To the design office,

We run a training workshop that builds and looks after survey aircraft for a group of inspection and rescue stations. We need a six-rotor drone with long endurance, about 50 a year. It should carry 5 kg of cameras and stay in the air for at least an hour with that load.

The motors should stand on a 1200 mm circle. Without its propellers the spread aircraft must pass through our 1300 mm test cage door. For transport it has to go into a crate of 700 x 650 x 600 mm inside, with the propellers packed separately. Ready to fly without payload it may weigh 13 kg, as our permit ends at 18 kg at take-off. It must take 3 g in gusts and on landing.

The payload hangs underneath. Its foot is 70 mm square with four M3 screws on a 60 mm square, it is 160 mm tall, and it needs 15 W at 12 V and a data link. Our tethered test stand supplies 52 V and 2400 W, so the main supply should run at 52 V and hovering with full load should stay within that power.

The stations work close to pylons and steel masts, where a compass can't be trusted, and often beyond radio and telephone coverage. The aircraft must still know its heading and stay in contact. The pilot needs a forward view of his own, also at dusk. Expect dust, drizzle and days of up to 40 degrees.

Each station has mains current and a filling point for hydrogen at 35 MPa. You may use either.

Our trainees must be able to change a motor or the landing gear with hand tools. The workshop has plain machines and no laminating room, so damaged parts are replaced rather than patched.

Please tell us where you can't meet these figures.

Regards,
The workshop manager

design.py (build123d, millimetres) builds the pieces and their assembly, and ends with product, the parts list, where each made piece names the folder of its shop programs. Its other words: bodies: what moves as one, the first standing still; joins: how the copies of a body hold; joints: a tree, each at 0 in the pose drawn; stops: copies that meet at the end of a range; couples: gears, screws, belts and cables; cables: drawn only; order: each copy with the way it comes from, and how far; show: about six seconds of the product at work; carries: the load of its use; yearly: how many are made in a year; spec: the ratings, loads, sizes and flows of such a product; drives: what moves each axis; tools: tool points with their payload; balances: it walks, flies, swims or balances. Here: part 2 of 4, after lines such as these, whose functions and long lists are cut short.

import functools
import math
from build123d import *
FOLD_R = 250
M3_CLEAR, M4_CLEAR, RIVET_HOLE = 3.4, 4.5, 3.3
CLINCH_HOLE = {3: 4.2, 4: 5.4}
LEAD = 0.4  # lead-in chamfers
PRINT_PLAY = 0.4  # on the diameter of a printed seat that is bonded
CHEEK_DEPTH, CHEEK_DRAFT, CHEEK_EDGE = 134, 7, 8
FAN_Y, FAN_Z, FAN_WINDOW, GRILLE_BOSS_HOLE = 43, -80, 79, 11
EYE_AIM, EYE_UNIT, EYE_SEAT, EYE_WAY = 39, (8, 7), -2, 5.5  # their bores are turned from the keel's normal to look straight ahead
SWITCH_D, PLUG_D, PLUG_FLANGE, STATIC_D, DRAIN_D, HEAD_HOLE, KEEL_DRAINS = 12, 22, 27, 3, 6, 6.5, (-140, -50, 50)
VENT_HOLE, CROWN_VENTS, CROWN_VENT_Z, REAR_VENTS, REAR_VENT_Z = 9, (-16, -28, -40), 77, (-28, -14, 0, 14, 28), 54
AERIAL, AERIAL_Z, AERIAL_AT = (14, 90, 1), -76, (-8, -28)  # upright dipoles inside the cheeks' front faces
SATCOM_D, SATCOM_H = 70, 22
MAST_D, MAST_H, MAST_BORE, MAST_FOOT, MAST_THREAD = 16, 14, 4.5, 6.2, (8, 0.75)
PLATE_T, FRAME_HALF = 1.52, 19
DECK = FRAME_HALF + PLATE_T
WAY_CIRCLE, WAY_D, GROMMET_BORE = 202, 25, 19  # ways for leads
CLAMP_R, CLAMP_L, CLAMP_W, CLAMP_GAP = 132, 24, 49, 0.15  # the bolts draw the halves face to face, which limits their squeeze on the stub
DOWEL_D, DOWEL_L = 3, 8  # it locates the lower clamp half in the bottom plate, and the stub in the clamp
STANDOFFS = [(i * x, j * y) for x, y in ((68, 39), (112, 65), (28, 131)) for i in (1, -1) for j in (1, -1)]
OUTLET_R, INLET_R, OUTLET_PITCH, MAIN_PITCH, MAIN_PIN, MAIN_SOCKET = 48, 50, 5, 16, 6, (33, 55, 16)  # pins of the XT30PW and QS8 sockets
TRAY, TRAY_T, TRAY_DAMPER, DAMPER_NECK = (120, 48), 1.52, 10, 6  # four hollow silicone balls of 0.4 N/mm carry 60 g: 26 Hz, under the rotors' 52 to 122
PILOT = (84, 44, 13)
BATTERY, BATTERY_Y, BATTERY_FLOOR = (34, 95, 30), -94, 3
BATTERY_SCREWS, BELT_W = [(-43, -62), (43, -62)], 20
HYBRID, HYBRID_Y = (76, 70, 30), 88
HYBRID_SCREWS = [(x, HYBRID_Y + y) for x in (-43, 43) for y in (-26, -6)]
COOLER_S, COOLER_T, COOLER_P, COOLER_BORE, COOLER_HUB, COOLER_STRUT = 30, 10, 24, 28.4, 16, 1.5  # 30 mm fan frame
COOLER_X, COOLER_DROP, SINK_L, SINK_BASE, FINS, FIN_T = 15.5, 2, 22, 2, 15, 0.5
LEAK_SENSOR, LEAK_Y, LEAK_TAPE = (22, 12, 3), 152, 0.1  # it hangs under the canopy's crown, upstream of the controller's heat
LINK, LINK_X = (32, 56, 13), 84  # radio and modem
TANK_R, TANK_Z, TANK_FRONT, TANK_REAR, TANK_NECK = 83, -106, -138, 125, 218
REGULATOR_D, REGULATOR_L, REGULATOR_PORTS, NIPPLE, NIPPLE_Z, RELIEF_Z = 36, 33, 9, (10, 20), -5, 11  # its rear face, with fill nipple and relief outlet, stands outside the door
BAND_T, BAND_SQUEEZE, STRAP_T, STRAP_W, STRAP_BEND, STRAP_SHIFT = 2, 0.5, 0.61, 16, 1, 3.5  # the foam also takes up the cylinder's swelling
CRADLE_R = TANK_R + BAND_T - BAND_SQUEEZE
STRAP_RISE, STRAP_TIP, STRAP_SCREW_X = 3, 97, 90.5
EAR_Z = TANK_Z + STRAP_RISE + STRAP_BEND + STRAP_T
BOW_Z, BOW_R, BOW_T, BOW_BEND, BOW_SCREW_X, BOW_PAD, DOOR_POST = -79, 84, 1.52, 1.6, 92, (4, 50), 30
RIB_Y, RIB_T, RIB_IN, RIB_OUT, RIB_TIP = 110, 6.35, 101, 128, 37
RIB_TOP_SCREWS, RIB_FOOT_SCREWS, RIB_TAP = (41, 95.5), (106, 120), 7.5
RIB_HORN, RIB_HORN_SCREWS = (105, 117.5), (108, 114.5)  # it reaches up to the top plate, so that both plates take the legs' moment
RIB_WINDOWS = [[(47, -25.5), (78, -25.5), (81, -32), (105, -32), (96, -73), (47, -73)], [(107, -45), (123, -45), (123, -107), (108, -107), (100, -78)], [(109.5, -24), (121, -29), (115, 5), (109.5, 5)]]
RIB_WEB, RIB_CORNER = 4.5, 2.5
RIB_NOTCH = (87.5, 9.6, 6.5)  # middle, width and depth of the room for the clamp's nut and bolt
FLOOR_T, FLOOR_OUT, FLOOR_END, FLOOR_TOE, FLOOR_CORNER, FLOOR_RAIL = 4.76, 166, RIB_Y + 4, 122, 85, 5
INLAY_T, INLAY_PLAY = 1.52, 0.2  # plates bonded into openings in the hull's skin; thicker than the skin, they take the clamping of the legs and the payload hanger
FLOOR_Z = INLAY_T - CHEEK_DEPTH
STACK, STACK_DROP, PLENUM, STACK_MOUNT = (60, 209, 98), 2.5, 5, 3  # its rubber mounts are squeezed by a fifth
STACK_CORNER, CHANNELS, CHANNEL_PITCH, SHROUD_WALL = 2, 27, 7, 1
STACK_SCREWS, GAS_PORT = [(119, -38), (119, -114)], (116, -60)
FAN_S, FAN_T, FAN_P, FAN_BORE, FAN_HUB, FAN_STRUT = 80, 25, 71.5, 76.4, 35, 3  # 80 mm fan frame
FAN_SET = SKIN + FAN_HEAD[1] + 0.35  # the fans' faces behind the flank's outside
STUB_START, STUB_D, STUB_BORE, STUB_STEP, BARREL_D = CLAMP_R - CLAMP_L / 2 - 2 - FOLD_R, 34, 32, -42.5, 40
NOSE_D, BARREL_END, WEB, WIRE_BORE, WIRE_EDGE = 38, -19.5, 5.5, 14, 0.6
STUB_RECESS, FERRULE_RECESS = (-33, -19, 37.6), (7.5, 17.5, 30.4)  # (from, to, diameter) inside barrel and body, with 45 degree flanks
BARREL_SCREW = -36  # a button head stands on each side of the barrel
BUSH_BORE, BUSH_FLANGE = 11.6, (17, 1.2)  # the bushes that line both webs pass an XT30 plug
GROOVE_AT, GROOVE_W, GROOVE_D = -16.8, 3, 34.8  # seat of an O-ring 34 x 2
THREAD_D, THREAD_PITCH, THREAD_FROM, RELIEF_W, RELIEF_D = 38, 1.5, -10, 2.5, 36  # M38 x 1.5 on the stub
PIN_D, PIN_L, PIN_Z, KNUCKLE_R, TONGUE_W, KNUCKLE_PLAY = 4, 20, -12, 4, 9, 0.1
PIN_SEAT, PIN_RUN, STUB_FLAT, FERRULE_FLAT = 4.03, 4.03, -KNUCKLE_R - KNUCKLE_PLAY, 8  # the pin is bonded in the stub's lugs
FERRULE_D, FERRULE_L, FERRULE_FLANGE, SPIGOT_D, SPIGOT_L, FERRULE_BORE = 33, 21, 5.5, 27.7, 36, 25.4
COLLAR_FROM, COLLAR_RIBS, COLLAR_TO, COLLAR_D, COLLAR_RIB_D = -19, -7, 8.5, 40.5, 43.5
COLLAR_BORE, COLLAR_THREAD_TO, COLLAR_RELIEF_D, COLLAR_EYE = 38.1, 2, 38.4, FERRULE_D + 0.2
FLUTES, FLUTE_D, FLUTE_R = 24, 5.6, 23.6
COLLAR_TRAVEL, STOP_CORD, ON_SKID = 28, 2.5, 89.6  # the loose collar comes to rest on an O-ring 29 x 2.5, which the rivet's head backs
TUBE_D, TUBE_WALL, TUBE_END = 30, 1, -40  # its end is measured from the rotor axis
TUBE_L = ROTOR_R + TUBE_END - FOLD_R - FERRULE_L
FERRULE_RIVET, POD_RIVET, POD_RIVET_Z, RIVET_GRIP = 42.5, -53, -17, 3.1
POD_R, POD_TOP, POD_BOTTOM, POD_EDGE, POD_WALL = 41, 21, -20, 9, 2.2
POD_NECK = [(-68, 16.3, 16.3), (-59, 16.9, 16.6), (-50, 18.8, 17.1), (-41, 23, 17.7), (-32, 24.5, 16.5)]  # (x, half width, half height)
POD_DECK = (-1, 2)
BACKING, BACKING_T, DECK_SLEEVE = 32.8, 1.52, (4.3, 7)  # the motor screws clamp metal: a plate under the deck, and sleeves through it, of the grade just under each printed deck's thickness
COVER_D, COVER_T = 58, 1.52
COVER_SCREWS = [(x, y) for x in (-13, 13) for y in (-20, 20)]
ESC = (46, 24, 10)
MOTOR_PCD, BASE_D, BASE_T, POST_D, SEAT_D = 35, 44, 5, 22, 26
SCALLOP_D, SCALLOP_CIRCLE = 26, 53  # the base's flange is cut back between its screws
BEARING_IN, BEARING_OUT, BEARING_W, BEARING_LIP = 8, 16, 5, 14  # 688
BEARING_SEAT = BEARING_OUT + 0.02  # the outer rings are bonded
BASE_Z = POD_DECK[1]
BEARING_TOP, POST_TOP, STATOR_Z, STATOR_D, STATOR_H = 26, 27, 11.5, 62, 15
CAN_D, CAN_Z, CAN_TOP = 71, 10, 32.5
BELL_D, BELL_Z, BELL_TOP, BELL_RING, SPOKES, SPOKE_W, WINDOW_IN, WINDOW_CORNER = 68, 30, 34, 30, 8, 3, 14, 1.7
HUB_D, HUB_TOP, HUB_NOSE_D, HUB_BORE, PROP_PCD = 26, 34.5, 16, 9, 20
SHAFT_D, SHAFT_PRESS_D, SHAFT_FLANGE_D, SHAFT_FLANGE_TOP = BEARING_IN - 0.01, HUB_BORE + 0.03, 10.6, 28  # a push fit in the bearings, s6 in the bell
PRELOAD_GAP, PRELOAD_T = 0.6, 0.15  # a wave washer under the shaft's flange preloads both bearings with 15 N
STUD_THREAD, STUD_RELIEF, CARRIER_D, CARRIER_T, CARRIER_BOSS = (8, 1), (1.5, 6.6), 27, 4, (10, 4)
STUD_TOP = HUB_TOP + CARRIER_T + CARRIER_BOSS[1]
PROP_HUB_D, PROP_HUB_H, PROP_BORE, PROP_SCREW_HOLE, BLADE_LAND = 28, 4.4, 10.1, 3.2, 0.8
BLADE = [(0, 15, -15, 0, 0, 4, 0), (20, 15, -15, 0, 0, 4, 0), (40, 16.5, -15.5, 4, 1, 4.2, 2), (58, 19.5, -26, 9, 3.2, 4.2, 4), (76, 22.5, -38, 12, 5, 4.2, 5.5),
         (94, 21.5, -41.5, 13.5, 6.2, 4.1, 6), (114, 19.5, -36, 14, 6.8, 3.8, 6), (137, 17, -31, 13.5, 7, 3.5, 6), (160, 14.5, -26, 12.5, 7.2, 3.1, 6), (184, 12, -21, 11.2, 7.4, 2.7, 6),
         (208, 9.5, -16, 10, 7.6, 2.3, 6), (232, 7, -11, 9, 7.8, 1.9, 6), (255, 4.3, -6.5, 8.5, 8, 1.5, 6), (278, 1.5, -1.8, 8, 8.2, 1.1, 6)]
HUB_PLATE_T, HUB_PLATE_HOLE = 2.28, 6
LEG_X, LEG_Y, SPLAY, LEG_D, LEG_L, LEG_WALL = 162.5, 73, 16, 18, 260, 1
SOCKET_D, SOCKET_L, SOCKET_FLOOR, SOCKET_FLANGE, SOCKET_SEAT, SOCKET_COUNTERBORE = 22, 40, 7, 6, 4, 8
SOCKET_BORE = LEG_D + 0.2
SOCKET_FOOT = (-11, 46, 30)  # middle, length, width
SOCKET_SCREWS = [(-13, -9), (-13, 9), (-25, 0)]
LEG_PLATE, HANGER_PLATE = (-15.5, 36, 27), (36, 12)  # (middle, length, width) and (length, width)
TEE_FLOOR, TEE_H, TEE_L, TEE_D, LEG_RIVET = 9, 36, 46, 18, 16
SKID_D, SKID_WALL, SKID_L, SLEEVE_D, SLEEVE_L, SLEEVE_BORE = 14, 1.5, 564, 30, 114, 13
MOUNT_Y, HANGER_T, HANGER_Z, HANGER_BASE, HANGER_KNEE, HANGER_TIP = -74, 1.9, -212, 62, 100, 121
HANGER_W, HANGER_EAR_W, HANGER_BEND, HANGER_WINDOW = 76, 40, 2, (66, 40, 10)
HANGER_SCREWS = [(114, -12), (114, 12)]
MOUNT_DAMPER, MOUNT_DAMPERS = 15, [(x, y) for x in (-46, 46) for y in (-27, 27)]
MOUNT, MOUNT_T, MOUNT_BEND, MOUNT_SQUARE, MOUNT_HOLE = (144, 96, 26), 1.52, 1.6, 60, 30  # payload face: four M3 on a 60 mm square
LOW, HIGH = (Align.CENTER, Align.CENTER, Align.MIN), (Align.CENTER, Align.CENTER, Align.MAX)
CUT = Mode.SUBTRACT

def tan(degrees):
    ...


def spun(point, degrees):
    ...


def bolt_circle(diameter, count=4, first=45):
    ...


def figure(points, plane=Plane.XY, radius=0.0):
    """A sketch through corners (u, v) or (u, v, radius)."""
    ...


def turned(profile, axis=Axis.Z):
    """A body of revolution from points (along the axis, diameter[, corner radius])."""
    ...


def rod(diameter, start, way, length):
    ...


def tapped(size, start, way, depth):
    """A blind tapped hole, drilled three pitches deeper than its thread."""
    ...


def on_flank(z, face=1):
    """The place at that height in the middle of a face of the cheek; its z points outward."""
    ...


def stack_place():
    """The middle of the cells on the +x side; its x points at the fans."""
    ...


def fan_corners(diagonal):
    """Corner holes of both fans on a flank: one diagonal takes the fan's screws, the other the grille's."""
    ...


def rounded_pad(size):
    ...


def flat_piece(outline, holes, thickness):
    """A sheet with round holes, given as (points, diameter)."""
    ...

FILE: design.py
def make_battery_tray():
    width, length = 2 * BATTERY[0] + 0.6, BATTERY[1] + 0.6
    with BuildPart() as tray:
        with BuildSketch():
            RectangleRounded(width + 3.2, length + 3.2, 2)
        extrude(amount=15)
        with BuildSketch():
            with Locations((0, BATTERY_SCREWS[0][1] - BATTERY_Y)):
                SlotCenterToCenter(2 * BATTERY_SCREWS[1][0], 10)
        extrude(amount=BATTERY_FLOOR)
        with Locations((0, 0, BATTERY_FLOOR)):
            Box(width, length, 20, align=LOW, mode=CUT)
            with Locations((0, length / 2)):
                Box(22, 6, 20, align=LOW, mode=CUT)  # way for the leads
            Box(width + 6, BELT_W + 1, 20, align=LOW, mode=CUT)
        Box(width + 6, BELT_W + 1, 1.4, align=LOW, mode=CUT)  # the strap runs under the floor
        with Locations(*[(x, y - BATTERY_Y) for x, y in BATTERY_SCREWS]):
            Hole(M3_CLEAR / 2, 5)
        with Locations(*[(x, y - BATTERY_Y) for x, y in STANDOFFS if y < BATTERY_Y]):
            Hole(3.5, 1.9)  # room for screw heads
        with Locations((0, -28), (0, 28)):
            Box(36, 22, 2 * BATTERY_FLOOR, mode=CUT)
    return tray.part


def make_cradle_rib():
    """Drawn in the aircraft's x and z."""
    foot = FLOOR_Z + FLOOR_T
    with BuildSketch() as windows:
        add([figure(window) for window in RIB_WINDOWS])
        with Locations((0, TANK_Z)):
            Circle(CRADLE_R + RIB_WEB, mode=CUT)
        fillet(windows.vertices(), RIB_CORNER)
    with BuildPart() as rib:
        with BuildSketch(Plane.XZ):
            add(figure([(RIB_TIP, -DECK), (RIB_TIP, EAR_Z), (RIB_IN, EAR_Z, RIB_CORNER), (RIB_IN, foot), (RIB_OUT, foot), (RIB_OUT, STACK_SCREWS[0][1]),
                        (RIB_HORN[1], FRAME_HALF), (RIB_HORN[0], FRAME_HALF), (RIB_HORN[0], -DECK)]))
            with Locations((0, TANK_Z)):
                Circle(CRADLE_R, mode=CUT)
            add(windows.sketch, mode=CUT)
            with Locations((RIB_NOTCH[0], -DECK)):
                RectangleRounded(RIB_NOTCH[1], 2 * RIB_NOTCH[2], 3, mode=CUT)
            with Locations(*STACK_SCREWS):
                Circle(M4_CLEAR / 2, mode=CUT)
            with Locations((BOW_SCREW_X, BOW_Z)):
                Circle(4 / 2, mode=CUT)  # M4
        extrude(amount=RIB_T / 2, both=True)
        add([tapped(3, start, way, RIB_TAP) for start, way in rib_taps()], mode=CUT)
    return rib.part


def rib_taps():
    return ([((x, 0, -DECK), (0, 0, -1)) for x in RIB_TOP_SCREWS] + [((x, 0, FRAME_HALF), (0, 0, -1)) for x in RIB_HORN_SCREWS]
            + [((x, 0, FLOOR_Z + FLOOR_T), (0, 0, 1)) for x in RIB_FOOT_SCREWS] + [((STRAP_SCREW_X, 0, EAR_Z), (0, 0, 1))])


def floor_taps():
    return [(x, i * y) for x, y in [(LEG_X + x, LEG_Y + y) for x, y in SOCKET_SCREWS] + [(x, MOUNT_Y + y) for x, y in HANGER_SCREWS] for i in (1, -1)]


def make_cheek_floor():
    with BuildSketch() as outline:
        add(figure([(RIB_IN, -FLOOR_END), (FLOOR_TOE, -FLOOR_END), (FLOOR_OUT, -FLOOR_CORNER), (FLOOR_OUT, FLOOR_CORNER), (FLOOR_TOE, FLOOR_END), (RIB_IN, FLOOR_END)], radius=3))
        with Locations(((RIB_IN + FLOOR_OUT) / 2, 0)):
            RectangleRounded(FLOOR_OUT - RIB_IN - 2 * FLOOR_RAIL, 110, 10, mode=CUT)
    return flat_piece(outline.sketch, [(floor_taps(), 4), ([(x, y) for x in RIB_FOOT_SCREWS for y in (-RIB_Y, RIB_Y)], M3_CLEAR)], FLOOR_T)


def make_cylinder_strap():
    """Its origin is on the cylinder's axis."""
    r, ear = CRADLE_R, EAR_Z - TANK_Z
    with BuildPart() as strap:
        with BuildSketch(Plane.XZ):
            with BuildLine():
                CenterArc((0, 0), r, -90, 90)
                CenterArc((0, 0), r + STRAP_T, -90, 90)
                Line((0, -r), (0, -r - STRAP_T))
                FilletPolyline((r, 0), (r, ear), (STRAP_TIP, ear), radius=STRAP_BEND + STRAP_T)
                FilletPolyline((r + STRAP_T, 0), (r + STRAP_T, ear - STRAP_T), (STRAP_TIP, ear - STRAP_T), radius=STRAP_BEND)
                Line((STRAP_TIP, ear), (STRAP_TIP, ear - STRAP_T))
            make_face()
            mirror(about=Plane.YZ)
        extrude(amount=STRAP_W / 2, both=True)
        with Locations((STRAP_SCREW_X, -STRAP_SHIFT, ear), (-STRAP_SCREW_X, -STRAP_SHIFT, ear)):
            Hole(M3_CLEAR / 2, 2)
    return strap.part


def bow_leg(dome):
    """From the rib's outer face to the centre of a dome of the cylinder."""
    return abs(dome) - RIB_Y - RIB_T / 2


def bow(dome):
    """Its origin is on the dome's centre in plan, and it curves toward +y."""
    r, foot = BOW_R, -bow_leg(dome)
    with BuildPart() as strap:
        with BuildSketch():
            with BuildLine():
                CenterArc((0, 0), r, 0, 90)
                CenterArc((0, 0), r + BOW_T, 0, 90)
                Line((0, r), (0, r + BOW_T))
                FilletPolyline((r, 0), (r, foot), (STRAP_TIP, foot), radius=BOW_BEND + BOW_T)
                FilletPolyline((r + BOW_T, 0), (r + BOW_T, foot + BOW_T), (STRAP_TIP, foot + BOW_T), radius=BOW_BEND)
                Line((STRAP_TIP, foot), (STRAP_TIP, foot + BOW_T))
            make_face()
            mirror(about=Plane.YZ)
        extrude(amount=STRAP_W / 2, both=True)
        add([rod(M4_CLEAR, (i * BOW_SCREW_X, foot, 0), (0, 1, 0), BOW_T) for i in (1, -1)], mode=CUT)
    return strap.part


def make_nose_bow():
    return bow(TANK_FRONT)


def make_neck_bow():
    return bow(TANK_REAR)


# ================================================================ arms
def widened(start, end, d, bore):
    """Where a bore widens, from the outer end inward."""
    flank = (d - bore) / 2
    return [(end, bore), (end - flank, d), (start + flank, d), (start, bore)]


STUB_OUTSIDE = [(STUB_START, STUB_D - 1), (STUB_START + 0.5, STUB_D), (STUB_STEP, STUB_D), (STUB_STEP, BARREL_D), (BARREL_END, BARREL_D), (BARREL_END, NOSE_D),
                (-1, NOSE_D), (0, RELIEF_D), (KNUCKLE_R, RELIEF_D)]
STUB_INSIDE = [(KNUCKLE_R, WIRE_BORE + 2 * WIRE_EDGE), (0, WIRE_BORE + 2 * WIRE_EDGE), (-WIRE_EDGE, WIRE_BORE), (-WEB, WIRE_BORE), (-WEB, STUB_BORE), *widened(*STUB_RECESS, STUB_BORE), (STUB_START, STUB_BORE)]
STUB_GROOVES = [(GROOVE_AT, GROOVE_AT + GROOVE_W, GROOVE_D), (THREAD_FROM - RELIEF_W, THREAD_FROM, RELIEF_D)]  # (from, to, diameter)
FERRULE_OUTSIDE = [(-KNUCKLE_R, RELIEF_D), (FERRULE_FLANGE, RELIEF_D), (FERRULE_FLANGE, FERRULE_D), (FERRULE_L - 1, FERRULE_D), (FERRULE_L, FERRULE_D - 2),
                   (FERRULE_L, SPIGOT_D), (FERRULE_L + SPIGOT_L - 1, SPIGOT_D), (FERRULE_L + SPIGOT_L, SPIGOT_D - 1)]
FERRULE_INSIDE = [(FERRULE_L + SPIGOT_L, FERRULE_BORE), *widened(*FERRULE_RECESS, FERRULE_BORE), (WEB, FERRULE_BORE), (WEB, WIRE_BORE),
                  (WIRE_EDGE, WIRE_BORE), (0, WIRE_BORE + 2 * WIRE_EDGE), (-KNUCKLE_R, WIRE_BORE + 2 * WIRE_EDGE)]
COLLAR_OUTSIDE = [(COLLAR_FROM, COLLAR_D - 0.4), (COLLAR_FROM + 0.2, COLLAR_D), (COLLAR_RIBS - 1.5, COLLAR_D), (COLLAR_RIBS, COLLAR_RIB_D), (COLLAR_TO - 1, COLLAR_RIB_D), (COLLAR_TO, COLLAR_RIB_D - 2)]
COLLAR_INSIDE = [(COLLAR_TO, COLLAR_EYE), (FERRULE_FLANGE, COLLAR_EYE), (FERRULE_FLANGE, COLLAR_RELIEF_D), (COLLAR_THREAD_TO, COLLAR_RELIEF_D), (COLLAR_THREAD_TO, THREAD_D),
                 (THREAD_FROM, THREAD_D), (THREAD_FROM, COLLAR_BORE), (COLLAR_FROM + 1.2, COLLAR_BORE), (COLLAR_FROM, COLLAR_BORE + 0.9)]
LUG_ROOM, LUG_CORNER = PIN_Z + KNUCKLE_R + 2.2, 2  # top of the ferrule's pockets for the stub's lugs


def knuckle(way, flat):
    """What is cut from a turned end to leave the hinge's knuckle, and the flat under it that stops the folded arm."""
    with BuildPart() as waste:
        with BuildSketch(Plane.XZ):
            Rectangle(2 * KNUCKLE_R, 2 * NOSE_D, align=(Align.MIN if way > 0 else Align.MAX, Align.CENTER))
            with Locations((0, PIN_Z)):
                Circle(KNUCKLE_R, mode=CUT)
            with Locations((flat / 2, PIN_Z - KNUCKLE_R)):
                Rectangle(abs(flat), 6, align=(Align.CENTER, Align.MAX))
        extrude(amount=NOSE_D, both=True)
    return waste.part


def make_root_stub():
    with BuildPart() as stub:
        add(turned(STUB_OUTSIDE + STUB_INSIDE, Axis.X))
        add([turned([(a, d), (a, BARREL_D), (b, BARREL_D), (b, d)], Axis.X) for a, b, d in STUB_GROOVES], mode=CUT)
        add(knuckle(1, STUB_FLAT), mode=CUT)
        with Locations((KNUCKLE_R - KNUCKLE_PLAY, 0, 0)):
            Box(4 * KNUCKLE_R, TONGUE_W + 2 * KNUCKLE_PLAY, NOSE_D, align=HIGH, mode=CUT)  # slot for the tongue
        add(rod(PIN_SEAT, (0, -NOSE_D / 2, PIN_Z), (0, 1, 0), NOSE_D), mode=CUT)
        add(rod(3, (BARREL_SCREW, -BARREL_D / 2, 0), (0, 1, 0), BARREL_D), mode=CUT)  # M3
        add(rod(DOWEL_D + 0.1, (CLAMP_R - FOLD_R, 0, 0), (0, 0, -1), STUB_D), mode=CUT)
    return stub.part


def make_ferrule():
    with BuildPart() as ferrule:
        add(turned(FERRULE_OUTSIDE + FERRULE_INSIDE, Axis.X))
        add(knuckle(-1, FERRULE_FLAT), mode=CUT)
        with BuildSketch(Plane.YZ.offset(KNUCKLE_R + KNUCKLE_PLAY)):
            with Locations(*[(i * (TONGUE_W / 2 + 10), LUG_ROOM - 10) for i in (1, -1)]):
                RectangleRounded(20, 20, LUG_CORNER)
        extrude(amount=-3 * KNUCKLE_R, mode=CUT)
        add(rod(PIN_RUN, (0, -NOSE_D / 2, PIN_Z), (0, 1, 0), NOSE_D), mode=CUT)
        add(rod(RIVET_HOLE, (FERRULE_RIVET, 0, 0), (0, 0, -1), TUBE_D), mode=CUT)
    return ferrule.part


def make_collar():
    """A union nut: it screws onto the stub, and its shoulder draws the ferrule's flange against the stub's face."""
    with BuildPart() as collar:
        add(turned(COLLAR_OUTSIDE + COLLAR_INSIDE, Axis.X))
        with BuildSketch(Plane.YZ.offset(COLLAR_TO)):
            with PolarLocations(FLUTE_R, FLUTES):
                Circle(FLUTE_D / 2)
        extrude(amount=COLLAR_RIBS - 2 - COLLAR_TO, mode=CUT)
    return collar.part


def make_lead_bush():
    """It lines a web's bore, so that the leads bend over a round plastic edge; z = 0 is the back of the web."""
    (wide, thick), outside, mouth = BUSH_FLANGE, WIRE_BORE - PRINT_PLAY, WEB - 0.2
    return turned([(-thick, BUSH_BORE, 0.6), (-thick, wide), (0, wide), (0, outside), (mouth, outside), (mouth, BUSH_BORE, 0.8)])


def tube(diameter, wall, length, rivets=()):
    """Along +x from its origin, with rivet holes in the wall at -z."""
    with BuildPart() as stock:
        with BuildSketch(Plane.YZ):
            Circle(diameter / 2)
            Circle(diameter / 2 - wall, mode=CUT)
        extrude(amount=length)
        for x in rivets:
            add(rod(RIVET_HOLE, (x, 0, 0), (0, 0, -1), diameter), mode=CUT)
    return stock.part


TUBE_RIVETS = (FERRULE_RIVET - FERRULE_L, TUBE_L + POD_RIVET - TUBE_END)


def make_arm_tube():
    return tube(TUBE_D, TUBE_WALL, TUBE_L, TUBE_RIVETS)


def make_pod():
    well, (under, deck), sill = 2 * (POD_R - POD_WALL), POD_DECK, POD_BOTTOM + COVER_T
    with BuildPart() as pod:
        for x, width, height in POD_NECK:
            with BuildSketch(Plane.YZ.offset(x)):
                Ellipse(width + 0.01, height)
        loft()
        add(turned([(POD_BOTTOM, 0), (POD_BOTTOM, 2 * POD_R, POD_EDGE), (POD_TOP - 5, 2 * POD_R), (POD_TOP, 2 * POD_R - 2.4), (POD_TOP, 0)]))
        add(turned([(POD_TOP, 0), (POD_TOP, well - 2), (POD_TOP - 2, well - 2), (POD_TOP - 6, well), (deck + 1.5, well), (deck + 1.5, BASE_D + 1.2), (deck + 1.1, BASE_D + 0.6),  # motor well
                    (deck, BASE_D + 0.6), (deck, BEARING_LIP), (under, BEARING_LIP), (under, well), (sill + 1.5, well, POD_EDGE - POD_WALL), (sill + 1.5, COVER_D - 4),  # deck, controller bay
                    (sill, COVER_D - 4), (sill, COVER_D + 0.6), (POD_BOTTOM, COVER_D + 0.6), (POD_BOTTOM, 0)]), mode=CUT)
        with Locations(*[(x, y, sill) for x, y in COVER_SCREWS]):
            Cylinder(3.4, under - sill, align=LOW)
            Cylinder(1.15, 10, align=LOW, mode=CUT)
        with Locations(*bolt_circle(MOTOR_PCD)):
            Hole((DECK_SLEEVE[1] + 0.3) / 2, 5)
        with BuildSketch(Plane.XY.offset(under)):
            with PolarLocations(30, 4):
                SlotOverall(18, 9, rotation=90)  # ways for the phase leads and for cooling air
        extrude(amount=6, mode=CUT)
        mouth = POD_NECK[0][0]
        add(turned([(mouth, 0), (mouth, TUBE_D + 0.9), (mouth + 0.6, TUBE_D + PRINT_PLAY), (TUBE_END, TUBE_D + PRINT_PLAY), (TUBE_END, 0)], Axis.X), mode=CUT)
        add(rod(12.5, (TUBE_END - 1, 0, -7.5), (1, 0, 0), 10), mode=CUT)  # passes the leads with their XT30 plug
        add([rod(RIVET_HOLE, (POD_RIVET, 0, 0), (0, 0, -1), TUBE_D), rod(7.5, (POD_RIVET, 0, POD_RIVET_Z), (0, 0, -1), 3)], mode=CUT)
    return pod.part


def make_backing_plate():
    with BuildSketch() as outline:
        RectangleRounded(BACKING, BACKING, 4)
    return flat_piece(outline.sketch, [(bolt_circle(MOTOR_PCD), M4_CLEAR), ([(0, 0)], BEARING_LIP)], BACKING_T)


def make_pod_cover():
    """Carries the speed controller and takes its heat."""
    with BuildSketch() as outline:
        Circle(COVER_D / 2)
        with Locations(*[(0, i * y) for y in (15.5, 20, 24.5) for i in (1, -1)]):
            SlotOverall(14, 2.2, mode=CUT)
    return flat_piece(outline.sketch, [(COVER_SCREWS, M3_CLEAR)], COVER_T)


# ================================================================ motor and propeller
BASE_OUTSIDE = [(BASE_Z, BASE_D - 2 * LEAD), (BASE_Z + LEAD, BASE_D), (BASE_Z + BASE_T, BASE_D), (BASE_Z + BASE_T, SEAT_D), (STATOR_Z, SEAT_D), (STATOR_Z, POST_D - 0.04),
                (POST_TOP - LEAD, POST_D - 0.04), (POST_TOP, POST_D - 0.84)]
BASE_INSIDE = [(POST_TOP, BEARING_LIP), (BEARING_TOP, BEARING_LIP), (BEARING_TOP, BEARING_SEAT), (BASE_Z + 0.3, BEARING_SEAT), (BASE_Z, BEARING_SEAT + 0.6)]
SPACER_D, SPACER_L = BEARING_OUT - 0.1, BEARING_TOP - BASE_Z - 2 * BEARING_W
STUD_FROM, SHAFT_FLANGE_Z = HUB_TOP - 0.3 + STUD_RELIEF[0], BEARING_TOP + PRELOAD_GAP
SHAFT_SEAT = [(BASE_Z, SHAFT_D - 0.6), (BASE_Z + 0.3, SHAFT_D), (SHAFT_FLANGE_Z, SHAFT_D), (SHAFT_FLANGE_Z, SHAFT_FLANGE_D)]
SHAFT_HEAD = [(SHAFT_FLANGE_TOP, SHAFT_FLANGE_D), (SHAFT_FLANGE_TOP, SHAFT_PRESS_D), (HUB_TOP - 0.6, SHAFT_PRESS_D), (HUB_TOP - 0.3, SHAFT_PRESS_D - 0.6), (HUB_TOP - 0.3, STUD_RELIEF[1]),
              (STUD_FROM, STUD_RELIEF[1]), (STUD_FROM, STUD_THREAD[0]), (STUD_TOP - 0.7, STUD_THREAD[0]), (STUD_TOP, STUD_THREAD[0] - 1.4)]
BELL_OUTSIDE = [(SHAFT_FLANGE_TOP, HUB_NOSE_D), (BELL_Z, HUB_NOSE_D), (BELL_Z, BELL_D - 0.85), (BELL_Z + LEAD, BELL_D - 0.05), (CAN_TOP, BELL_D - 0.05), (BELL_TOP, BELL_D - 3), (BELL_TOP, HUB_D),
                (HUB_TOP, HUB_D)]
CARRIER_OUTSIDE = [(0, CARRIER_D), (CARRIER_T, CARRIER_D), (CARRIER_T, CARRIER_BOSS[0]), (STUD_TOP - HUB_TOP - 0.3, CARRIER_BOSS[0]), (STUD_TOP - HUB_TOP, CARRIER_BOSS[0] - 0.6)]
SHAFT_TAP = 9


def make_motor_base():
    with BuildPart() as base:
        add(turned(BASE_OUTSIDE + BASE_INSIDE))
        with Locations(*bolt_circle(MOTOR_PCD)):
            Hole(4 / 2, 10)  # M4
        with Locations(*bolt_circle(SCALLOP_CIRCLE, first=0)):
            Hole(SCALLOP_D / 2, BASE_Z + BASE_T)
    return base.part

def make_bearing_spacer():
    return turned([(0, BEARING_LIP), (0, SPACER_D - 0.6), (0.3, SPACER_D), (SPACER_L - 0.3, SPACER_D), (SPACER_L, SPACER_D - 0.6), (SPACER_L, BEARING_LIP)])


def motor_shaft():
    with BuildPart() as shaft:
        add(turned([(BASE_Z, 0), *SHAFT_SEAT, *SHAFT_HEAD, (STUD_TOP, 0)]))
        add(tapped(4, (0, 0, BASE_Z), (0, 0, 1), SHAFT_TAP), mode=CUT)
    return shaft.part


def make_motor_shaft():
    return motor_shaft()


def make_left_motor_shaft():
    """For the clockwise rotors: its stud has a left-hand thread."""
    return motor_shaft()


def propeller_carrier():
    with BuildPart() as carrier:
        add(turned([(0, STUD_THREAD[0]), *CARRIER_OUTSIDE, (STUD_TOP - HUB_TOP, STUD_THREAD[0])]))
        with Locations(*bolt_circle(PROP_PCD)):
            Hole(3 / 2, CARRIER_T + 1)  # M3
    return carrier.part


def make_carrier():
    return propeller_carrier()


def make_left_carrier():
    """For the clockwise propellers: it has a left-hand thread."""
    return propeller_carrier()


def bell_window():
    """The window about +x, between two spokes."""
    with BuildSketch() as window:
        Circle(BELL_RING)
        Circle(WINDOW_IN, mode=CUT)
        with Locations((SPOKE_W / 2 / math.sin(math.pi / SPOKES), 0)):
            Polygon((0, 0), spun((40, 0), -180 / SPOKES), spun((40, 0), 180 / SPOKES), align=None, mode=Mode.INTERSECT)
        fillet(window.vertices().filter_by(lambda v: abs(v.Y) > 0.1), WINDOW_CORNER)
    return window.sketch


def make_motor_bell():
    with BuildPart() as bell:
        add(turned(BELL_OUTSIDE + [(HUB_TOP, HUB_BORE), (SHAFT_FLANGE_TOP + 0.3, HUB_BORE), (SHAFT_FLANGE_TOP, HUB_BORE + 0.6)]))
        with BuildSketch(Plane.XY.offset(BELL_Z)):
            with PolarLocations(0, SPOKES):
                add(bell_window())
        extrude(amount=BELL_TOP - BELL_Z, mode=CUT)
    return bell.part


def faired(rows, parts=3):
    """Rows of a table with even steps between them, on a cubic B-spline that keeps the first and the last."""
    beyond = lambda end, next_: [2 * a - b for a, b in zip(end, next_)]
    padded = [beyond(*rows[:2]), *rows, beyond(rows[-1], rows[-2])]
    weights = [((1 - t) ** 3, 3 * t ** 3 - 6 * t * t + 4, -3 * t ** 3 + 3 * t * t + 3 * t + 1, t ** 3) for t in (i / parts for i in range(parts))]
    return [[sum(w * v for w, v in zip(weight, column)) / 6 for column in zip(*padded[k:k + 4])] for k in range(len(rows) - 1) for weight in weights] + [rows[-1]]


def blade_stations(hand):
    """From tip to tip: (x, edge at -y, edge at +y, thickness, arch, share of the chord from -y to the thickest place). hand 1 turns anticlockwise."""
    stations, rows = [], faired(BLADE)
    for way, (r, lead, trail, pitch, rise, thick, camber) in [(-1, row) for row in rows[:0:-1]] + [(1, row) for row in rows]:
        a, b = sorted((Vector(way * r, way * hand * y, rise + y * tan(pitch)) for y in (lead, trail)), key=lambda p: p.Y)
        stations.append((way * r, a, b, thick, (b - a).length * camber / 100, 0.5 + way * hand * 0.17 * math.tanh(r / BLADE[3][0])))
    return stations


def airfoil(a, b, thick, arch, crest):
    """A blade's cambered section between its edges a and b, each of which keeps a land."""
    up = Vector(0, 0, 1)
    top, bottom = (Edge.make_bezier(a + up * side * BLADE_LAND / 2, *(a + (b - a) * s + up * (side * BLADE_LAND / 2 + (arch * (1 + k) + side * (thick - BLADE_LAND) * k) / 1.5)
                                                                      for s, k in ((crest * 0.4, 2 - 2 * crest), (0.6 + crest * 0.4, 2 * crest))), b + up * side * BLADE_LAND / 2)
                   for side in (1, -1))
    return Wire([top, Edge.make_line(top @ 1, bottom @ 1), bottom, Edge.make_line(bottom @ 0, top @ 0)])


def blade(hand):
    return Solid.make_loft([airfoil(*station[1:]) for station in blade_stations(hand)])


def propeller_hub():
    with BuildPart() as hub:
        with BuildSketch():
            Circle(PROP_HUB_D / 2)
        extrude(amount=PROP_HUB_H / 2, both=True, taper=5)
    return hub.part


def propeller(hand):
    with BuildPart() as part:
        add([blade(hand), propeller_hub()])
        Hole(PROP_BORE / 2, PROP_HUB_H)
        with Locations(*bolt_circle(PROP_PCD)):
            Hole(PROP_SCREW_HOLE / 2, PROP_HUB_H)
    return part.part


def make_anticlockwise_propeller():
    return propeller(1)


def make_clockwise_propeller():
    return propeller(-1)


def make_hub_plate():
    with BuildSketch() as outline:
        Circle(HUB_D / 2 + 0.5)
    return flat_piece(outline.sketch, [(bolt_circle(PROP_PCD), M3_CLEAR), ([(0, 0)], HUB_PLATE_HOLE)], HUB_PLATE_T)


# ================================================================ landing gear and payload mount
def socket_foot():
    with BuildSketch() as foot:
        with Locations((SOCKET_FOOT[0], 0)):
            SlotOverall(*SOCKET_FOOT[1:])
    return foot.sketch


def make_leg_socket():
    """The leg runs along -z; the face against the hull is slanted by the splay."""
    level = Plane(Rot(0, SPLAY, 0))
    with BuildPart() as socket:
        extrude(Pos(0, 0, -SOCKET_FLANGE) * socket_foot(), amount=20)
        split(bisect_by=level, keep=Keep.BOTTOM)
        add(turned([(-SOCKET_FLANGE, 0), (-SOCKET_FLANGE, SOCKET_D), (-SOCKET_L, SOCKET_D), (-SOCKET_L, SOCKET_BORE + 2 * LEAD), (LEAD - SOCKET_L, SOCKET_BORE), (-SOCKET_FLOOR, SOCKET_BORE), (-SOCKET_FLOOR, 0)]))
        for x, y in SOCKET_SCREWS:
            add([rod(M4_CLEAR, level.from_local_coords((x, y, 1)), -level.z_dir, 20), rod(SOCKET_COUNTERBORE, level.from_local_coords((x, y, -SOCKET_SEAT)), -level.z_dir, 16)], mode=CUT)
        add(rod(RIVET_HOLE, (0, 0, -SOCKET_FLOOR - LEG_RIVET), (-1, 0, 0), SOCKET_D), mode=CUT)
    return socket.part


def make_leg_plate():
    """It lies in the hull's skin, between a leg socket and the cheek floor."""
    with BuildSketch() as outline:
        with Locations((LEG_PLATE[0], 0)):
            SlotOverall(*LEG_PLATE[1:])
    return flat_piece(outline.sketch, [(SOCKET_SCREWS, M4_CLEAR)], INLAY_T)


def make_hanger_plate():
    """It lies in the hull's skin, between an ear of the payload hanger and the cheek floor."""
    with BuildSketch() as outline:
        SlotOverall(*HANGER_PLATE, rotation=90)
    return flat_piece(outline.sketch, [([(0, y) for _, y in HANGER_SCREWS], M4_CLEAR)], INLAY_T)


LEG_RIVETS = (LEG_RIVET, LEG_L - LEG_RIVET)


def make_leg():
    return tube(LEG_D, LEG_WALL, LEG_L, LEG_RIVETS)


def make_tee():
    """The skid runs along y and the leg along +z."""
    with BuildPart() as tee:
        add(turned([(-TEE_L / 2, 0), (-TEE_L / 2, TEE_D - 1), (1.5 - TEE_L / 2, TEE_D), (TEE_L / 2 - 1.5, TEE_D), (TEE_L / 2, TEE_D - 1), (TEE_L / 2, 0)], Axis.Y))
        add(turned([(0, 0), (0, TEE_D - 1), (TEE_FLOOR - 1, SOCKET_D), (TEE_H - 1.5, SOCKET_D), (TEE_H, SOCKET_D - 1), (TEE_H, 0)]))
        add(turned([(TEE_H, 0), (TEE_H, LEG_D + 1), (TEE_H - LEAD, LEG_D + PRINT_PLAY), (TEE_FLOOR, LEG_D + PRINT_PLAY), (TEE_FLOOR, 0)]), mode=CUT)
        add(turned([(-TEE_L / 2, 0), (-TEE_L / 2, SKID_D + 1), (LEAD - TEE_L / 2, SKID_D + PRINT_PLAY), (TEE_L / 2 - LEAD, SKID_D + PRINT_PLAY), (TEE_L / 2, SKID_D + 1), (TEE_L / 2, 0)], Axis.Y), mode=CUT)
        add(rod(RIVET_HOLE, (0, 0, TEE_FLOOR + LEG_RIVET), (-1, 0, 0), SOCKET_D), mode=CUT)
    return tee.part


def make_skid():
    return tube(SKID_D, SKID_WALL, SKID_L)


def make_skid_sleeve():
    return tube(SLEEVE_D, (SLEEVE_D - SLEEVE_BORE) / 2, SLEEVE_L)


HANGER_RISE = -CHEEK_DEPTH - HANGER_T - HANGER_Z  # between the base's top and the ears' underside
HANGER_ANGLE = math.degrees(math.atan2(HANGER_RISE + HANGER_T, HANGER_KNEE - HANGER_BASE))


def make_payload_hanger():
    """z = 0 is the top of its base."""
    top, shift, out = HANGER_RISE + HANGER_T, HANGER_T * tan(HANGER_ANGLE / 2), HANGER_BEND + HANGER_T
    with BuildPart() as hanger:
        extrude(figure([(0, 0), (HANGER_BASE, 0, HANGER_BEND), (HANGER_KNEE, top, out), (HANGER_TIP, top), (HANGER_TIP, HANGER_RISE), (HANGER_KNEE + shift, HANGER_RISE, HANGER_BEND),
                        (HANGER_BASE + shift, -HANGER_T, out), (0, -HANGER_T)], Plane.XZ), amount=HANGER_W / 2, both=True)
        slope = Plane((HANGER_BASE, 0, 0), (1, 0, tan(HANGER_ANGLE)), (-tan(HANGER_ANGLE), 0, 1))
        for i in (1, -1):
            extrude(figure([(hanger_taper()[0], i * HANGER_W / 2), (hanger_taper()[1], i * HANGER_EAR_W / 2), (120, i * HANGER_EAR_W / 2), (120, i * HANGER_W / 2)], slope), amount=25, both=True, mode=CUT)
        with Locations(*[(x, y, top) for x, y in HANGER_SCREWS]):
            Hole(M4_CLEAR / 2, 3)
        mirror(about=Plane.YZ)
        with Locations(*MOUNT_DAMPERS):
            Hole(M4_CLEAR / 2, 3)
        with BuildSketch():
            RectangleRounded(*HANGER_WINDOW)
        extrude(amount=-HANGER_T, mode=CUT)
    return hanger.part


def hanger_taper():
    """Where the hanger's arms begin and end to narrow, along their slope."""
    return 10, math.hypot(HANGER_RISE + HANGER_T, HANGER_KNEE - HANGER_BASE) - 10


MOUNT_BOLTS = bolt_circle(MOUNT_SQUARE * math.sqrt(2))
MOUNT_RELIEF, MOUNT_GAP = 4.5, 0.3  # the bends end this far from the corners, and the flanges nearly meet there


def make_payload_tray():
    """z = 0 is its top."""
    length, width, depth = MOUNT
    with BuildPart() as tray:
        for plane, span, run in ((Plane.XZ, length / 2, width / 2), (Plane.YZ, width / 2, length / 2)):
            half = [(span, -depth), (span, 0, MOUNT_BEND + MOUNT_T)], [(span - MOUNT_T, -MOUNT_T, MOUNT_BEND), (span - MOUNT_T, -depth)]
            extrude(figure(half[0] + [(-u, *v) for u, *v in half[0][::-1]] + [(-u, *v) for u, *v in half[1][::-1]] + half[1], plane), amount=run - MOUNT_RELIEF, both=True)
        with Locations(*[(i * (length - MOUNT_T) / 2, 0, -depth) for i in (1, -1)]):
            Box(MOUNT_T, width - 2 * MOUNT_T - 2 * MOUNT_GAP, depth - MOUNT_RELIEF - 1, align=LOW)
        with Locations(*[(0, i * (width - MOUNT_T) / 2, -depth) for i in (1, -1)]):
            Box(length - 2 * MOUNT_T - 2 * MOUNT_GAP, MOUNT_T, depth - MOUNT_RELIEF - 1, align=LOW)
        with Locations(*MOUNT_DAMPERS):
            Hole(M4_CLEAR / 2, 3)
        with Locations(*MOUNT_BOLTS):
            Hole(CLINCH_HOLE[3] / 2, 3)
        Hole(MOUNT_HOLE / 2, 3)
    return tray.part


# ================================================================ bought units
def make_stator():
    """62 x 15, 24 slots, wound; it sits at its height in the pod."""
    with BuildPart() as stator:
        with BuildSketch(Plane.XY.offset(STATOR_Z)):
            Circle(STATOR_D / 2)
            with PolarLocations(STATOR_D / 2, 24, 7.5):
                Rectangle(26, 1.2, mode=CUT)
            Circle(POST_D / 2, mode=CUT)
        extrude(amount=STATOR_H)
        with Locations((0, 0, STATOR_Z + STATOR_H / 2)):
            with PolarLocations(23.5, 24):
                Box(10, 3.6, STATOR_H + 5)  # coils
    return stator.part


def make_magnet_ring():
    with BuildPart() as ring:
        add(turned([(CAN_Z, BELL_D), (CAN_Z, CAN_D), (CAN_TOP - 1, CAN_D), (CAN_TOP, CAN_D - 2), (CAN_TOP, BELL_D), (BELL_Z, BELL_D), (BELL_Z, BELL_D - 2), (BELL_Z - 1.5, BELL_D - 2), (BELL_Z - 1.5, BELL_D)]))
        with Locations((0, 0, STATOR_Z)):
            with PolarLocations(STATOR_D / 2 + 1.85, 28):
                Box(2.7, 5.8, STATOR_H, align=LOW)  # magnets
    return ring.part


def ring(inner, outer, height):
    return turned([(0, inner), (0, outer), (height, outer), (height, inner)])


def make_bearing_inner_ring():
    return turned([(0, BEARING_IN), (0, 10.6), (1.6, 10.6), (BEARING_W / 2, 9.7), (BEARING_W - 1.6, 10.6), (BEARING_W, 10.6), (BEARING_W, BEARING_IN)])


def make_bearing_outer_ring():
    """With its shields and its row of balls, which runs in the inner ring's groove"""
    return turned([(0, 13.4), (0, BEARING_OUT - 0.4), (0.2, BEARING_OUT), (BEARING_W - 0.2, BEARING_OUT), (BEARING_W, BEARING_OUT - 0.4), (BEARING_W, 13.4),
                   (BEARING_W - 0.3, 13.4), (BEARING_W - 0.3, 10.7), (BEARING_W - 1.6, 10.7), (BEARING_W / 2, 9.8), (1.6, 10.7), (0.3, 10.7), (0.3, 13.4)])


def make_wave_washer():
    """Three waves, as it sits between the upper bearing and the shaft's flange; it is 1.2 high when free."""
    rise = (PRELOAD_GAP - PRELOAD_T) / 2
    rims = [Edge.make_spline([(*spun((d / 2, 0), a), rise * (1 - math.cos(math.radians(3 * a)))) for a in range(0, 360, 15)], periodic=True) for d in (BEARING_IN + 0.1, SHAFT_FLANGE_D)]
    with BuildPart() as washer:
        add(Solid.extrude(Face.make_surface_from_curves(*rims), (0, 0, PRELOAD_T)))
    return washer.part


def case(size, corner=3):
    """An electronics housing that stands on z = 0."""
    with BuildPart() as housing:
        with BuildSketch():
            RectangleRounded(*size[:2], corner)
        extrude(amount=size[2])
        chamfer(housing.edges().group_by(Axis.Z)[-1], 0.8)
    return housing.part


def finned(size, pitch=5, depth=3):
    with BuildPart() as housing:
        add(case(size))
        with Locations((0, -size[1] / 8, size[2])):
            with GridLocations(pitch, 1, int(size[0] / pitch) - 2, 1):
                Box(pitch / 2, size[1] * 0.6, 2 * depth, mode=CUT)
    return housing.part


def make_speed_controller():
    return finned(ESC, 4, 1.5)


def make_flight_controller():
    with BuildPart() as unit:
        add(case(PILOT, 5))
        with Locations((0, 0, PILOT[2])):
            with GridLocations(11, 26, 6, 2):
                Box(8, 4, 2, mode=CUT)  # JST GH sockets
    return unit.part


def make_hybrid_controller():
    with BuildPart() as unit:
        add(finned(HYBRID, 6, 6))
        with BuildSketch():
            with Locations((0, (HYBRID_SCREWS[0][1] + HYBRID_SCREWS[1][1]) / 2 - HYBRID_Y)):
                RectangleRounded(HYBRID[0] + 19, 29, 4)
            with Locations(*[(x, y - HYBRID_Y) for x, y in HYBRID_SCREWS]):
                Circle(M3_CLEAR / 2, mode=CUT)
        extrude(amount=2)
    return unit.part


def make_radio():
    return finned(LINK, 4, 2)


def make_modem():
    return case(LINK)


def make_leak_sensor():
    with BuildPart() as sensor:
        add(case(LEAK_SENSOR, 1))
        Cylinder(4.5, 7, align=LOW)
    return sensor.part


def make_battery():
    with BuildPart() as pack:
        Box(*BATTERY, align=LOW)
        fillet(pack.edges().filter_by(Axis.Y), 2)
    return pack.part


def make_battery_strap():
    with BuildPart() as strap:
        with BuildSketch(Plane.XZ):
            low, high, half = 0.4, BATTERY_FLOOR + BATTERY[2] + 1, BATTERY[0] + 2.9
            Polygon((-half, low), (half, low), (half, 4), (BATTERY[0] + 1, high), (-BATTERY[0] - 1, high), (-half, 4), align=None)
            offset(amount=-1, kind=Kind.INTERSECTION, mode=CUT)
        extrude(amount=BELT_W / 2, both=True)
    return strap.part


def make_satellite_antenna():
    return turned([(0, 0), (0, SATCOM_D), (SATCOM_H - 8, SATCOM_D), (SATCOM_H - 8, SATCOM_D - 16), (SATCOM_H, SATCOM_D - 16, 2), (SATCOM_H, 0)])


def make_positioning_antenna():
    with BuildPart() as antenna:
        Cylinder(14.5, 1.2, align=LOW)
        Box(18, 18, 5, align=LOW)
    return antenna.part


def make_range_finder():
    return turned([(0.5, 0), (0.5, 9), (0, 9), (0, 12), (9, 12), (9, 0)])


def eye():
    d, length = EYE_UNIT
    return turned([(0, 0), (0, d), (length - 0.5, d), (length - 0.5, d - 2), (length, d - 2, 0.4), (length, 0)])


def make_pilot_camera():
    return eye()


def make_nose_lamp():
    return eye()


def make_aerial():
    return rounded_pad(AERIAL)


def make_vent_plug():
    """Its slats carry a water-repellent mesh"""
    with BuildPart() as plug:
        add(turned([(-3, VENT_HOLE - 1.8), (-3, VENT_HOLE - 0.2), (0.2, VENT_HOLE - 0.2), (0.2, VENT_HOLE + 2), (1.2, VENT_HOLE + 2, 0.5), (1.2, VENT_HOLE - 1.8)]))
        with Locations((0, 0, 0.8)):
            with GridLocations(2, 1, 3, 1):
                Box(0.5, VENT_HOLE - 1, 0.6)
    return plug.part


def make_arming_switch():
    return turned([(-20, 0), (-20, 9), (-12, 9), (-12, SWITCH_D), (0, SWITCH_D), (0, SWITCH_D + 3), (1.5, SWITCH_D + 3), (1.5, 9), (4, 9, 1), (4, 0)])


def make_charge_socket():
    return turned([(-16, 0), (-16, 9), (-12, 9), (-12, SWITCH_D), (0, SWITCH_D), (0, SWITCH_D + 3), (2, SWITCH_D + 3), (2, 13), (9, 13, 1.5), (9, 0)])


def make_main_plug():
    return turned([(-24, 0), (-24, 19), (-12, 19), (-12, PLUG_D), (0, PLUG_D), (0, PLUG_FLANGE), (2, PLUG_FLANGE), (2, 20), (12, 20, 3), (12, 0)])


def make_payload_socket():
    return turned([(-10, 0), (-10, 6), (-6, 6), (-6, MAST_THREAD[0]), (0, MAST_THREAD[0]), (0, 11), (2, 11), (2, 8), (7, 8), (7, 5.5), (3, 5.5), (3, 0)])


def make_fill_cap():
    d, length = NIPPLE
    return turned([(length - 12, d - 0.3), (length - 12, d + 3), (length + 1.5, d + 3, 2), (length + 1.5, 0), (length, 0), (length, d - 0.3)], Axis.Y)


def plug_pair(width, length, height):
    """A board socket with the lead's keyed plug in it; the pins are on the origin and the lead leaves at +x."""
    with BuildPart() as pair:
        extrude(figure([(-width / 2, 0), (width / 2, 0), (width / 2, height), (height / 3 - width / 2, height), (-width / 2, height * 2 / 3)], Plane.YZ.offset(-2)), amount=length)
    return pair.part


def make_arm_socket():
    return plug_pair(10.2, 26, 5.2)


def make_main_socket():
    return plug_pair(*MAIN_SOCKET)


def make_cylinder():
    """7 litres; along y, its origin on its axis. Neck thread M18 x 1.5."""
    d, room = 2 * TANK_R, 2 * TANK_R - 10
    with BuildPart() as tank:
        with BuildSketch():
            with Locations((0, (TANK_FRONT + TANK_REAR) / 2)):
                SlotCenterToCenter(TANK_REAR - TANK_FRONT, d, rotation=90)
                SlotCenterToCenter(TANK_REAR - TANK_FRONT, room, rotation=90, mode=CUT)
            with Locations((0, TANK_NECK)):
                Rectangle(32, 18, align=(Align.CENTER, Align.MAX))
                Rectangle(18, 50, mode=CUT)
            split(bisect_by=Plane.YZ)
        revolve(axis=Axis.Y)
    return tank.part


def make_cylinder_band():
    return turned([(-STRAP_W / 2, 2 * TANK_R), (-STRAP_W / 2, 2 * (TANK_R + BAND_T)), (STRAP_W / 2, 2 * (TANK_R + BAND_T)), (STRAP_W / 2, 2 * TANK_R)], Axis.Y)


def make_regulator():
    """Its origin is on the cylinder's neck; an outlet at each side, solenoid and pressure transducer below, fill nipple and relief outlet behind."""
    ports, relief = (0, REGULATOR_PORTS, 0), (0, REGULATOR_L, RELIEF_Z)
    with BuildPart() as regulator:
        add(turned([(-15, 0), (-15, 18), (0, 18), (0, REGULATOR_D), (REGULATOR_L, REGULATOR_D, 1), (REGULATOR_L, 0)], Axis.Y))
        add([rod(16, ports, (-1, 0, -1), 36), rod(12, ports, (1, 0, -1), 36), rod(8, (-24, REGULATOR_PORTS, 0), (1, 0, 0), 48)])
        add([rod(NIPPLE[0], (0, REGULATOR_L, NIPPLE_Z), (0, 1, 0), NIPPLE[1]), rod(7, relief, (0, 1, 0), 5)])
        add([rod(4, (0, -15, 0), (0, 1, 0), 27), rod(4, (-24, REGULATOR_PORTS, 0), (1, 0, 0), 48), rod(4, relief, (0, 1, 0), 5)], mode=CUT)
    return regulator.part


def make_bow_pad():
    thick, arc = BOW_PAD
    with BuildPart() as pad:
        revolve(figure([(BOW_R - thick, -STRAP_W / 2), (BOW_R, -STRAP_W / 2), (BOW_R, STRAP_W / 2), (BOW_R - thick, STRAP_W / 2)], Plane.XZ).rotate(Axis.Z, 90 - arc / 2), Axis.Z, arc)
    return pad.part


def make_stack():
    """Cells between ribbed end plates, with the fans' shroud; its origin is in the middle of the cells."""
    width, length, height = STACK
    with BuildPart() as stack:
        Box(width, length, height)
        fillet(stack.edges().filter_by(Axis.Y), STACK_CORNER)
        with Locations((0, 0, height / 2)):
            with GridLocations(1, CHANNEL_PITCH, 1, CHANNELS):
                Box(width - 10, 1, 2, mode=CUT)
        with BuildSketch(shroud()):
            Rectangle(CHANNELS * CHANNEL_PITCH + 2 * SHROUD_WALL, FAN_S + 2)
            with Locations((-FAN_Y, 0), (FAN_Y, 0)):
                Circle(FAN_BORE / 2, mode=CUT)
        extrude(amount=-PLENUM)
        with BuildSketch(shroud().offset(-SHROUD_WALL)):
            Rectangle(CHANNELS * CHANNEL_PITCH, FAN_P - 7)
        extrude(amount=SHROUD_WALL - PLENUM, mode=CUT)  # the fans draw on all the cells
        with GridLocations(1, CHANNEL_PITCH, 1, CHANNELS):
            Box(width, 4, 60, mode=CUT)  # air channels
        for end in (1, -1):
            with Locations(*[(x, end * length / 2, z) for x in (-20, 20) for z in (-36, -12, 12, 36)]):
                Box(8, 5, 19, mode=CUT)
            add([rod(6, on_stack(GAS_PORT, end), (0, end, 0), 14), rod(11, on_stack(GAS_PORT, end), (0, end, 0), 5)])
        add([rod(4, start, way, depth) for start, way, depth in stack_taps()], mode=CUT)
    return stack.part


def shroud():
    return Plane(stack_place().inverse() * on_flank(FAN_Z).location * Pos(0, 0, -FAN_SET - FAN_T))


def on_stack(spot, end):
    """A point of an end plate, given in the aircraft's x and z."""
    return (stack_place().inverse() * Pos(spot[0], end * STACK[1] / 2, spot[1])).position


def stack_taps():
    return ([(on_stack(spot, end), Vector(0, -end, 0), 10) for spot in STACK_SCREWS for end in (1, -1)]
            + [(shroud().from_local_coords(p), -shroud().z_dir, 7) for p in fan_corners(1) + fan_corners(-1)])


def make_fan_frame():
    with BuildPart() as frame:
        with BuildSketch(Plane.XY, Plane.XY.offset(FAN_T - 4)):
            RectangleRounded(FAN_S, FAN_S, 3.5)
        extrude(amount=4)
        Cylinder(FAN_S / 2 - 0.2, FAN_T, align=LOW)
        with GridLocations(FAN_P, FAN_P, 2, 2):
            Cylinder(3.6, FAN_T, align=LOW)
            Hole(4.3 / 2, FAN_T)
        Hole(FAN_BORE / 2, FAN_T)
        with BuildSketch():
            Circle(FAN_HUB / 2)
            for a in (0, 90):
                Rectangle(FAN_BORE + 1, 4, rotation=a)
        extrude(amount=FAN_STRUT)
    return frame.part


def fan_rotor(bore, hub, depth, strut):
    low, high, tip = strut + 0.4, depth - 0.5, bore / 2 - 1
    with BuildPart() as vane:
        for r, lean in ((hub / 2 - 3, 50), (tip + 2, 35)):
            with BuildSketch(Plane((r, 0, (low + high) / 2), (0, 1, tan(lean)), (1, 0, 0))):
                Rectangle((high - low - 3) / math.sin(math.radians(lean)), 1.2)
        loft()
        Cylinder(tip, high, align=LOW, mode=Mode.INTERSECT)
    with BuildPart() as rotor:
        add(turned([(low, 0), (low, hub), (high, hub, 1.5), (high, 0)]))
        with PolarLocations(0, 7):
            add(vane.part)
    return rotor.part


def make_fan_rotor():
    return fan_rotor(FAN_BORE, FAN_HUB, FAN_T, FAN_STRUT)


def make_cooler():
    """Fins and fan frame; z = 0 lies between them, and the air leaves at -z."""
    with BuildPart() as cooler:
        with BuildSketch():
            RectangleRounded(COOLER_S, COOLER_S, 2)
            Circle(COOLER_BORE / 2, mode=CUT)
        extrude(amount=COOLER_T)
        with BuildSketch():
            Circle(COOLER_HUB / 2)
            for a in (45, 135):
                Rectangle(COOLER_BORE + 1, COOLER_STRUT, rotation=a)
        extrude(amount=COOLER_STRUT)
        with BuildSketch(Plane.XY.offset(COOLER_T)):
            with GridLocations(COOLER_P, COOLER_P, 2, 2):
                Circle(2.25)
        extrude(amount=1)  # heads of the fan's screws
        with BuildSketch():
            with Locations((0, COOLER_DROP - COOLER_S / 2)):
                Rectangle(COOLER_S, SINK_BASE, align=(Align.CENTER, Align.MIN))
                with GridLocations((COOLER_S - FIN_T) / (FINS - 1), 1, FINS, 1):
                    Rectangle(FIN_T, COOLER_S - COOLER_DROP, align=(Align.CENTER, Align.MIN))
        extrude(amount=-SINK_L)
    return cooler.part


def make_cooler_fan():
    return fan_rotor(COOLER_BORE, COOLER_HUB, COOLER_T, COOLER_STRUT)


# ================================================================ standard parts
def screw(d, length, head=None):
    """Button head socket screw, ISO 7380; head: (diameter, height) of another."""
    wide, high = head or {3: (5.7, 1.65), 4: (7.6, 2.2)}[d]
    with BuildPart() as part:
        add(turned([(-length, 0), (-length, d * 0.77), (d * 0.12 - length, d), (0, d), (0, wide), (high * 0.3, wide), (high * 0.75, wide * 0.78), (high, wide * 0.5), (high, 0)]))
        with BuildSketch(Plane.XY.offset(high)):
            RegularPolygon(d * 0.32, 6, major_radius=False)
        extrude(amount=-high * 0.6, mode=CUT)
    return part.part


def tapping_screw(length):
    with BuildPart() as part:
        add(turned([(-length, 0), (-length, 0.6), (2.3 - length, 2.9), (0, 2.9), (0, 5.5), (1.4, 5.5), (2.4, 3.6), (2.4, 0)]))
        with Locations((0, 0, 2.4)):
            for a in (0, 90):
                Box(3, 0.7, 2.4, rotation=(0, 0, a), mode=CUT)
    return part.part


def nut(d, flats, height, collar=0):
    with BuildPart() as part:
        with BuildSketch():
            RegularPolygon(flats / 2, 6, major_radius=False)
        extrude(amount=height)
        Cylinder(flats / 2 - 0.3, height + collar, align=LOW)
        Hole(d / 2)
    return part.part


def clinch_nut(d):
    wide, high = {3: (6.3, 1.5), 4: (7.9, 2)}[d]
    return turned([(-0.9, d), (-0.9, CLINCH_HOLE[d]), (0, CLINCH_HOLE[d]), (0, wide), (high, wide), (high, d)])


def dowel(d, length):
    return turned([(0, 0), (0, d * 0.8), (d * 0.1, d), (length - d * 0.1, d), (length, d * 0.8), (length, 0)])


def damper(size):
    return turned([(-10, 0), (-10, 4), (0, 4), (0, size - 0.6), (1.2, size - 0.6), (1.2, size), (size - 1.2, size), (size - 1.2, size - 0.6), (size, size - 0.6), (size, 4), (size + 10, 4), (size + 10, 0)])


def make_avionics_damper():
    """A hollow ball with a neck and a lip at each end."""
    top, lip, wall, bore = TRAY_DAMPER, 1.5, 1, 3.6
    end = lambda z, way, sheet: [(z, 12, 2.8), (z, DAMPER_NECK), (z + way * sheet, DAMPER_NECK), (z + way * sheet, 8.6), (z + way * (sheet + lip), DAMPER_NECK), (z + way * (sheet + lip), bore),
                                 (z - way * wall, bore), (z - way * wall, 12 - 2 * wall, 1.8)]
    return turned(end(0, -1, PLATE_T) + end(top, 1, TRAY_T)[::-1])


def make_door_post():
    """Hexagon standoff M4 x 30 + 8."""
    with BuildPart() as post:
        with BuildSketch():
            RegularPolygon(7 / 2, 6, major_radius=False, rotation=30)
        extrude(amount=DOOR_POST)
        add(turned([(0, 0), (0, 3.1), (-1.05, 3.1), (-1.05, 4), (-7.6, 4), (-8, 3.2), (-8, 0)]))
        add(rod(4, (0, 0, DOOR_POST), (0, 0, -1), 8), mode=CUT)
    return post.part


def make_rivet():
    """Blind rivet 3.2 x 8, as set."""
    back = -RIVET_GRIP
    return turned([(back - 3.2, 0), (back - 3.2, 3.4), (back - 1.2, 4.6), (back, 3.2), (0, 3.2), (0, 6.7), (0.45, 6.7), (1.1, 4.3), (1.3, 2), (0.4, 2), (0.4, 0)])


def make_o_ring():
    with BuildPart() as seal:
        Torus((GROOVE_D + COLLAR_BORE) / 4, 1)
    return seal.part


def make_collar_stop():
    with BuildPart() as stop:
        Torus((TUBE_D + STOP_CORD) / 2, STOP_CORD / 2)
    return stop.part


def make_skid_plug():
    """Its ribs are drawn as they lie, folded back, in the tube."""
    rib, core = SKID_D - 2 * SKID_WALL + 0.08, SKID_D - 2 * SKID_WALL - 2.4
    ribs = [point for z in (-2, -4.5, -7, -9) for point in ((z, core), (z, rib), (z - 0.9, rib), (z - 0.9, core))]
    return turned([(2, 0), (2, SKID_D, 1), (0, SKID_D), (0, core), *ribs[:-1], (ribs[-1][0], core - 2.4), (0, core - 2.4), (0, 0)])


def grommet(hole, bore, panel):
    wide, lip = hole + 5, 2
    return turned([(panel + lip, bore), (panel + lip, wide, 0.8), (panel, wide), (panel, hole), (0, hole), (0, wide), (-lip, wide, 0.8), (-lip, bore)])


def make_plate_grommet():
    return grommet(WAY_D, GROMMET_BORE, PLATE_T)
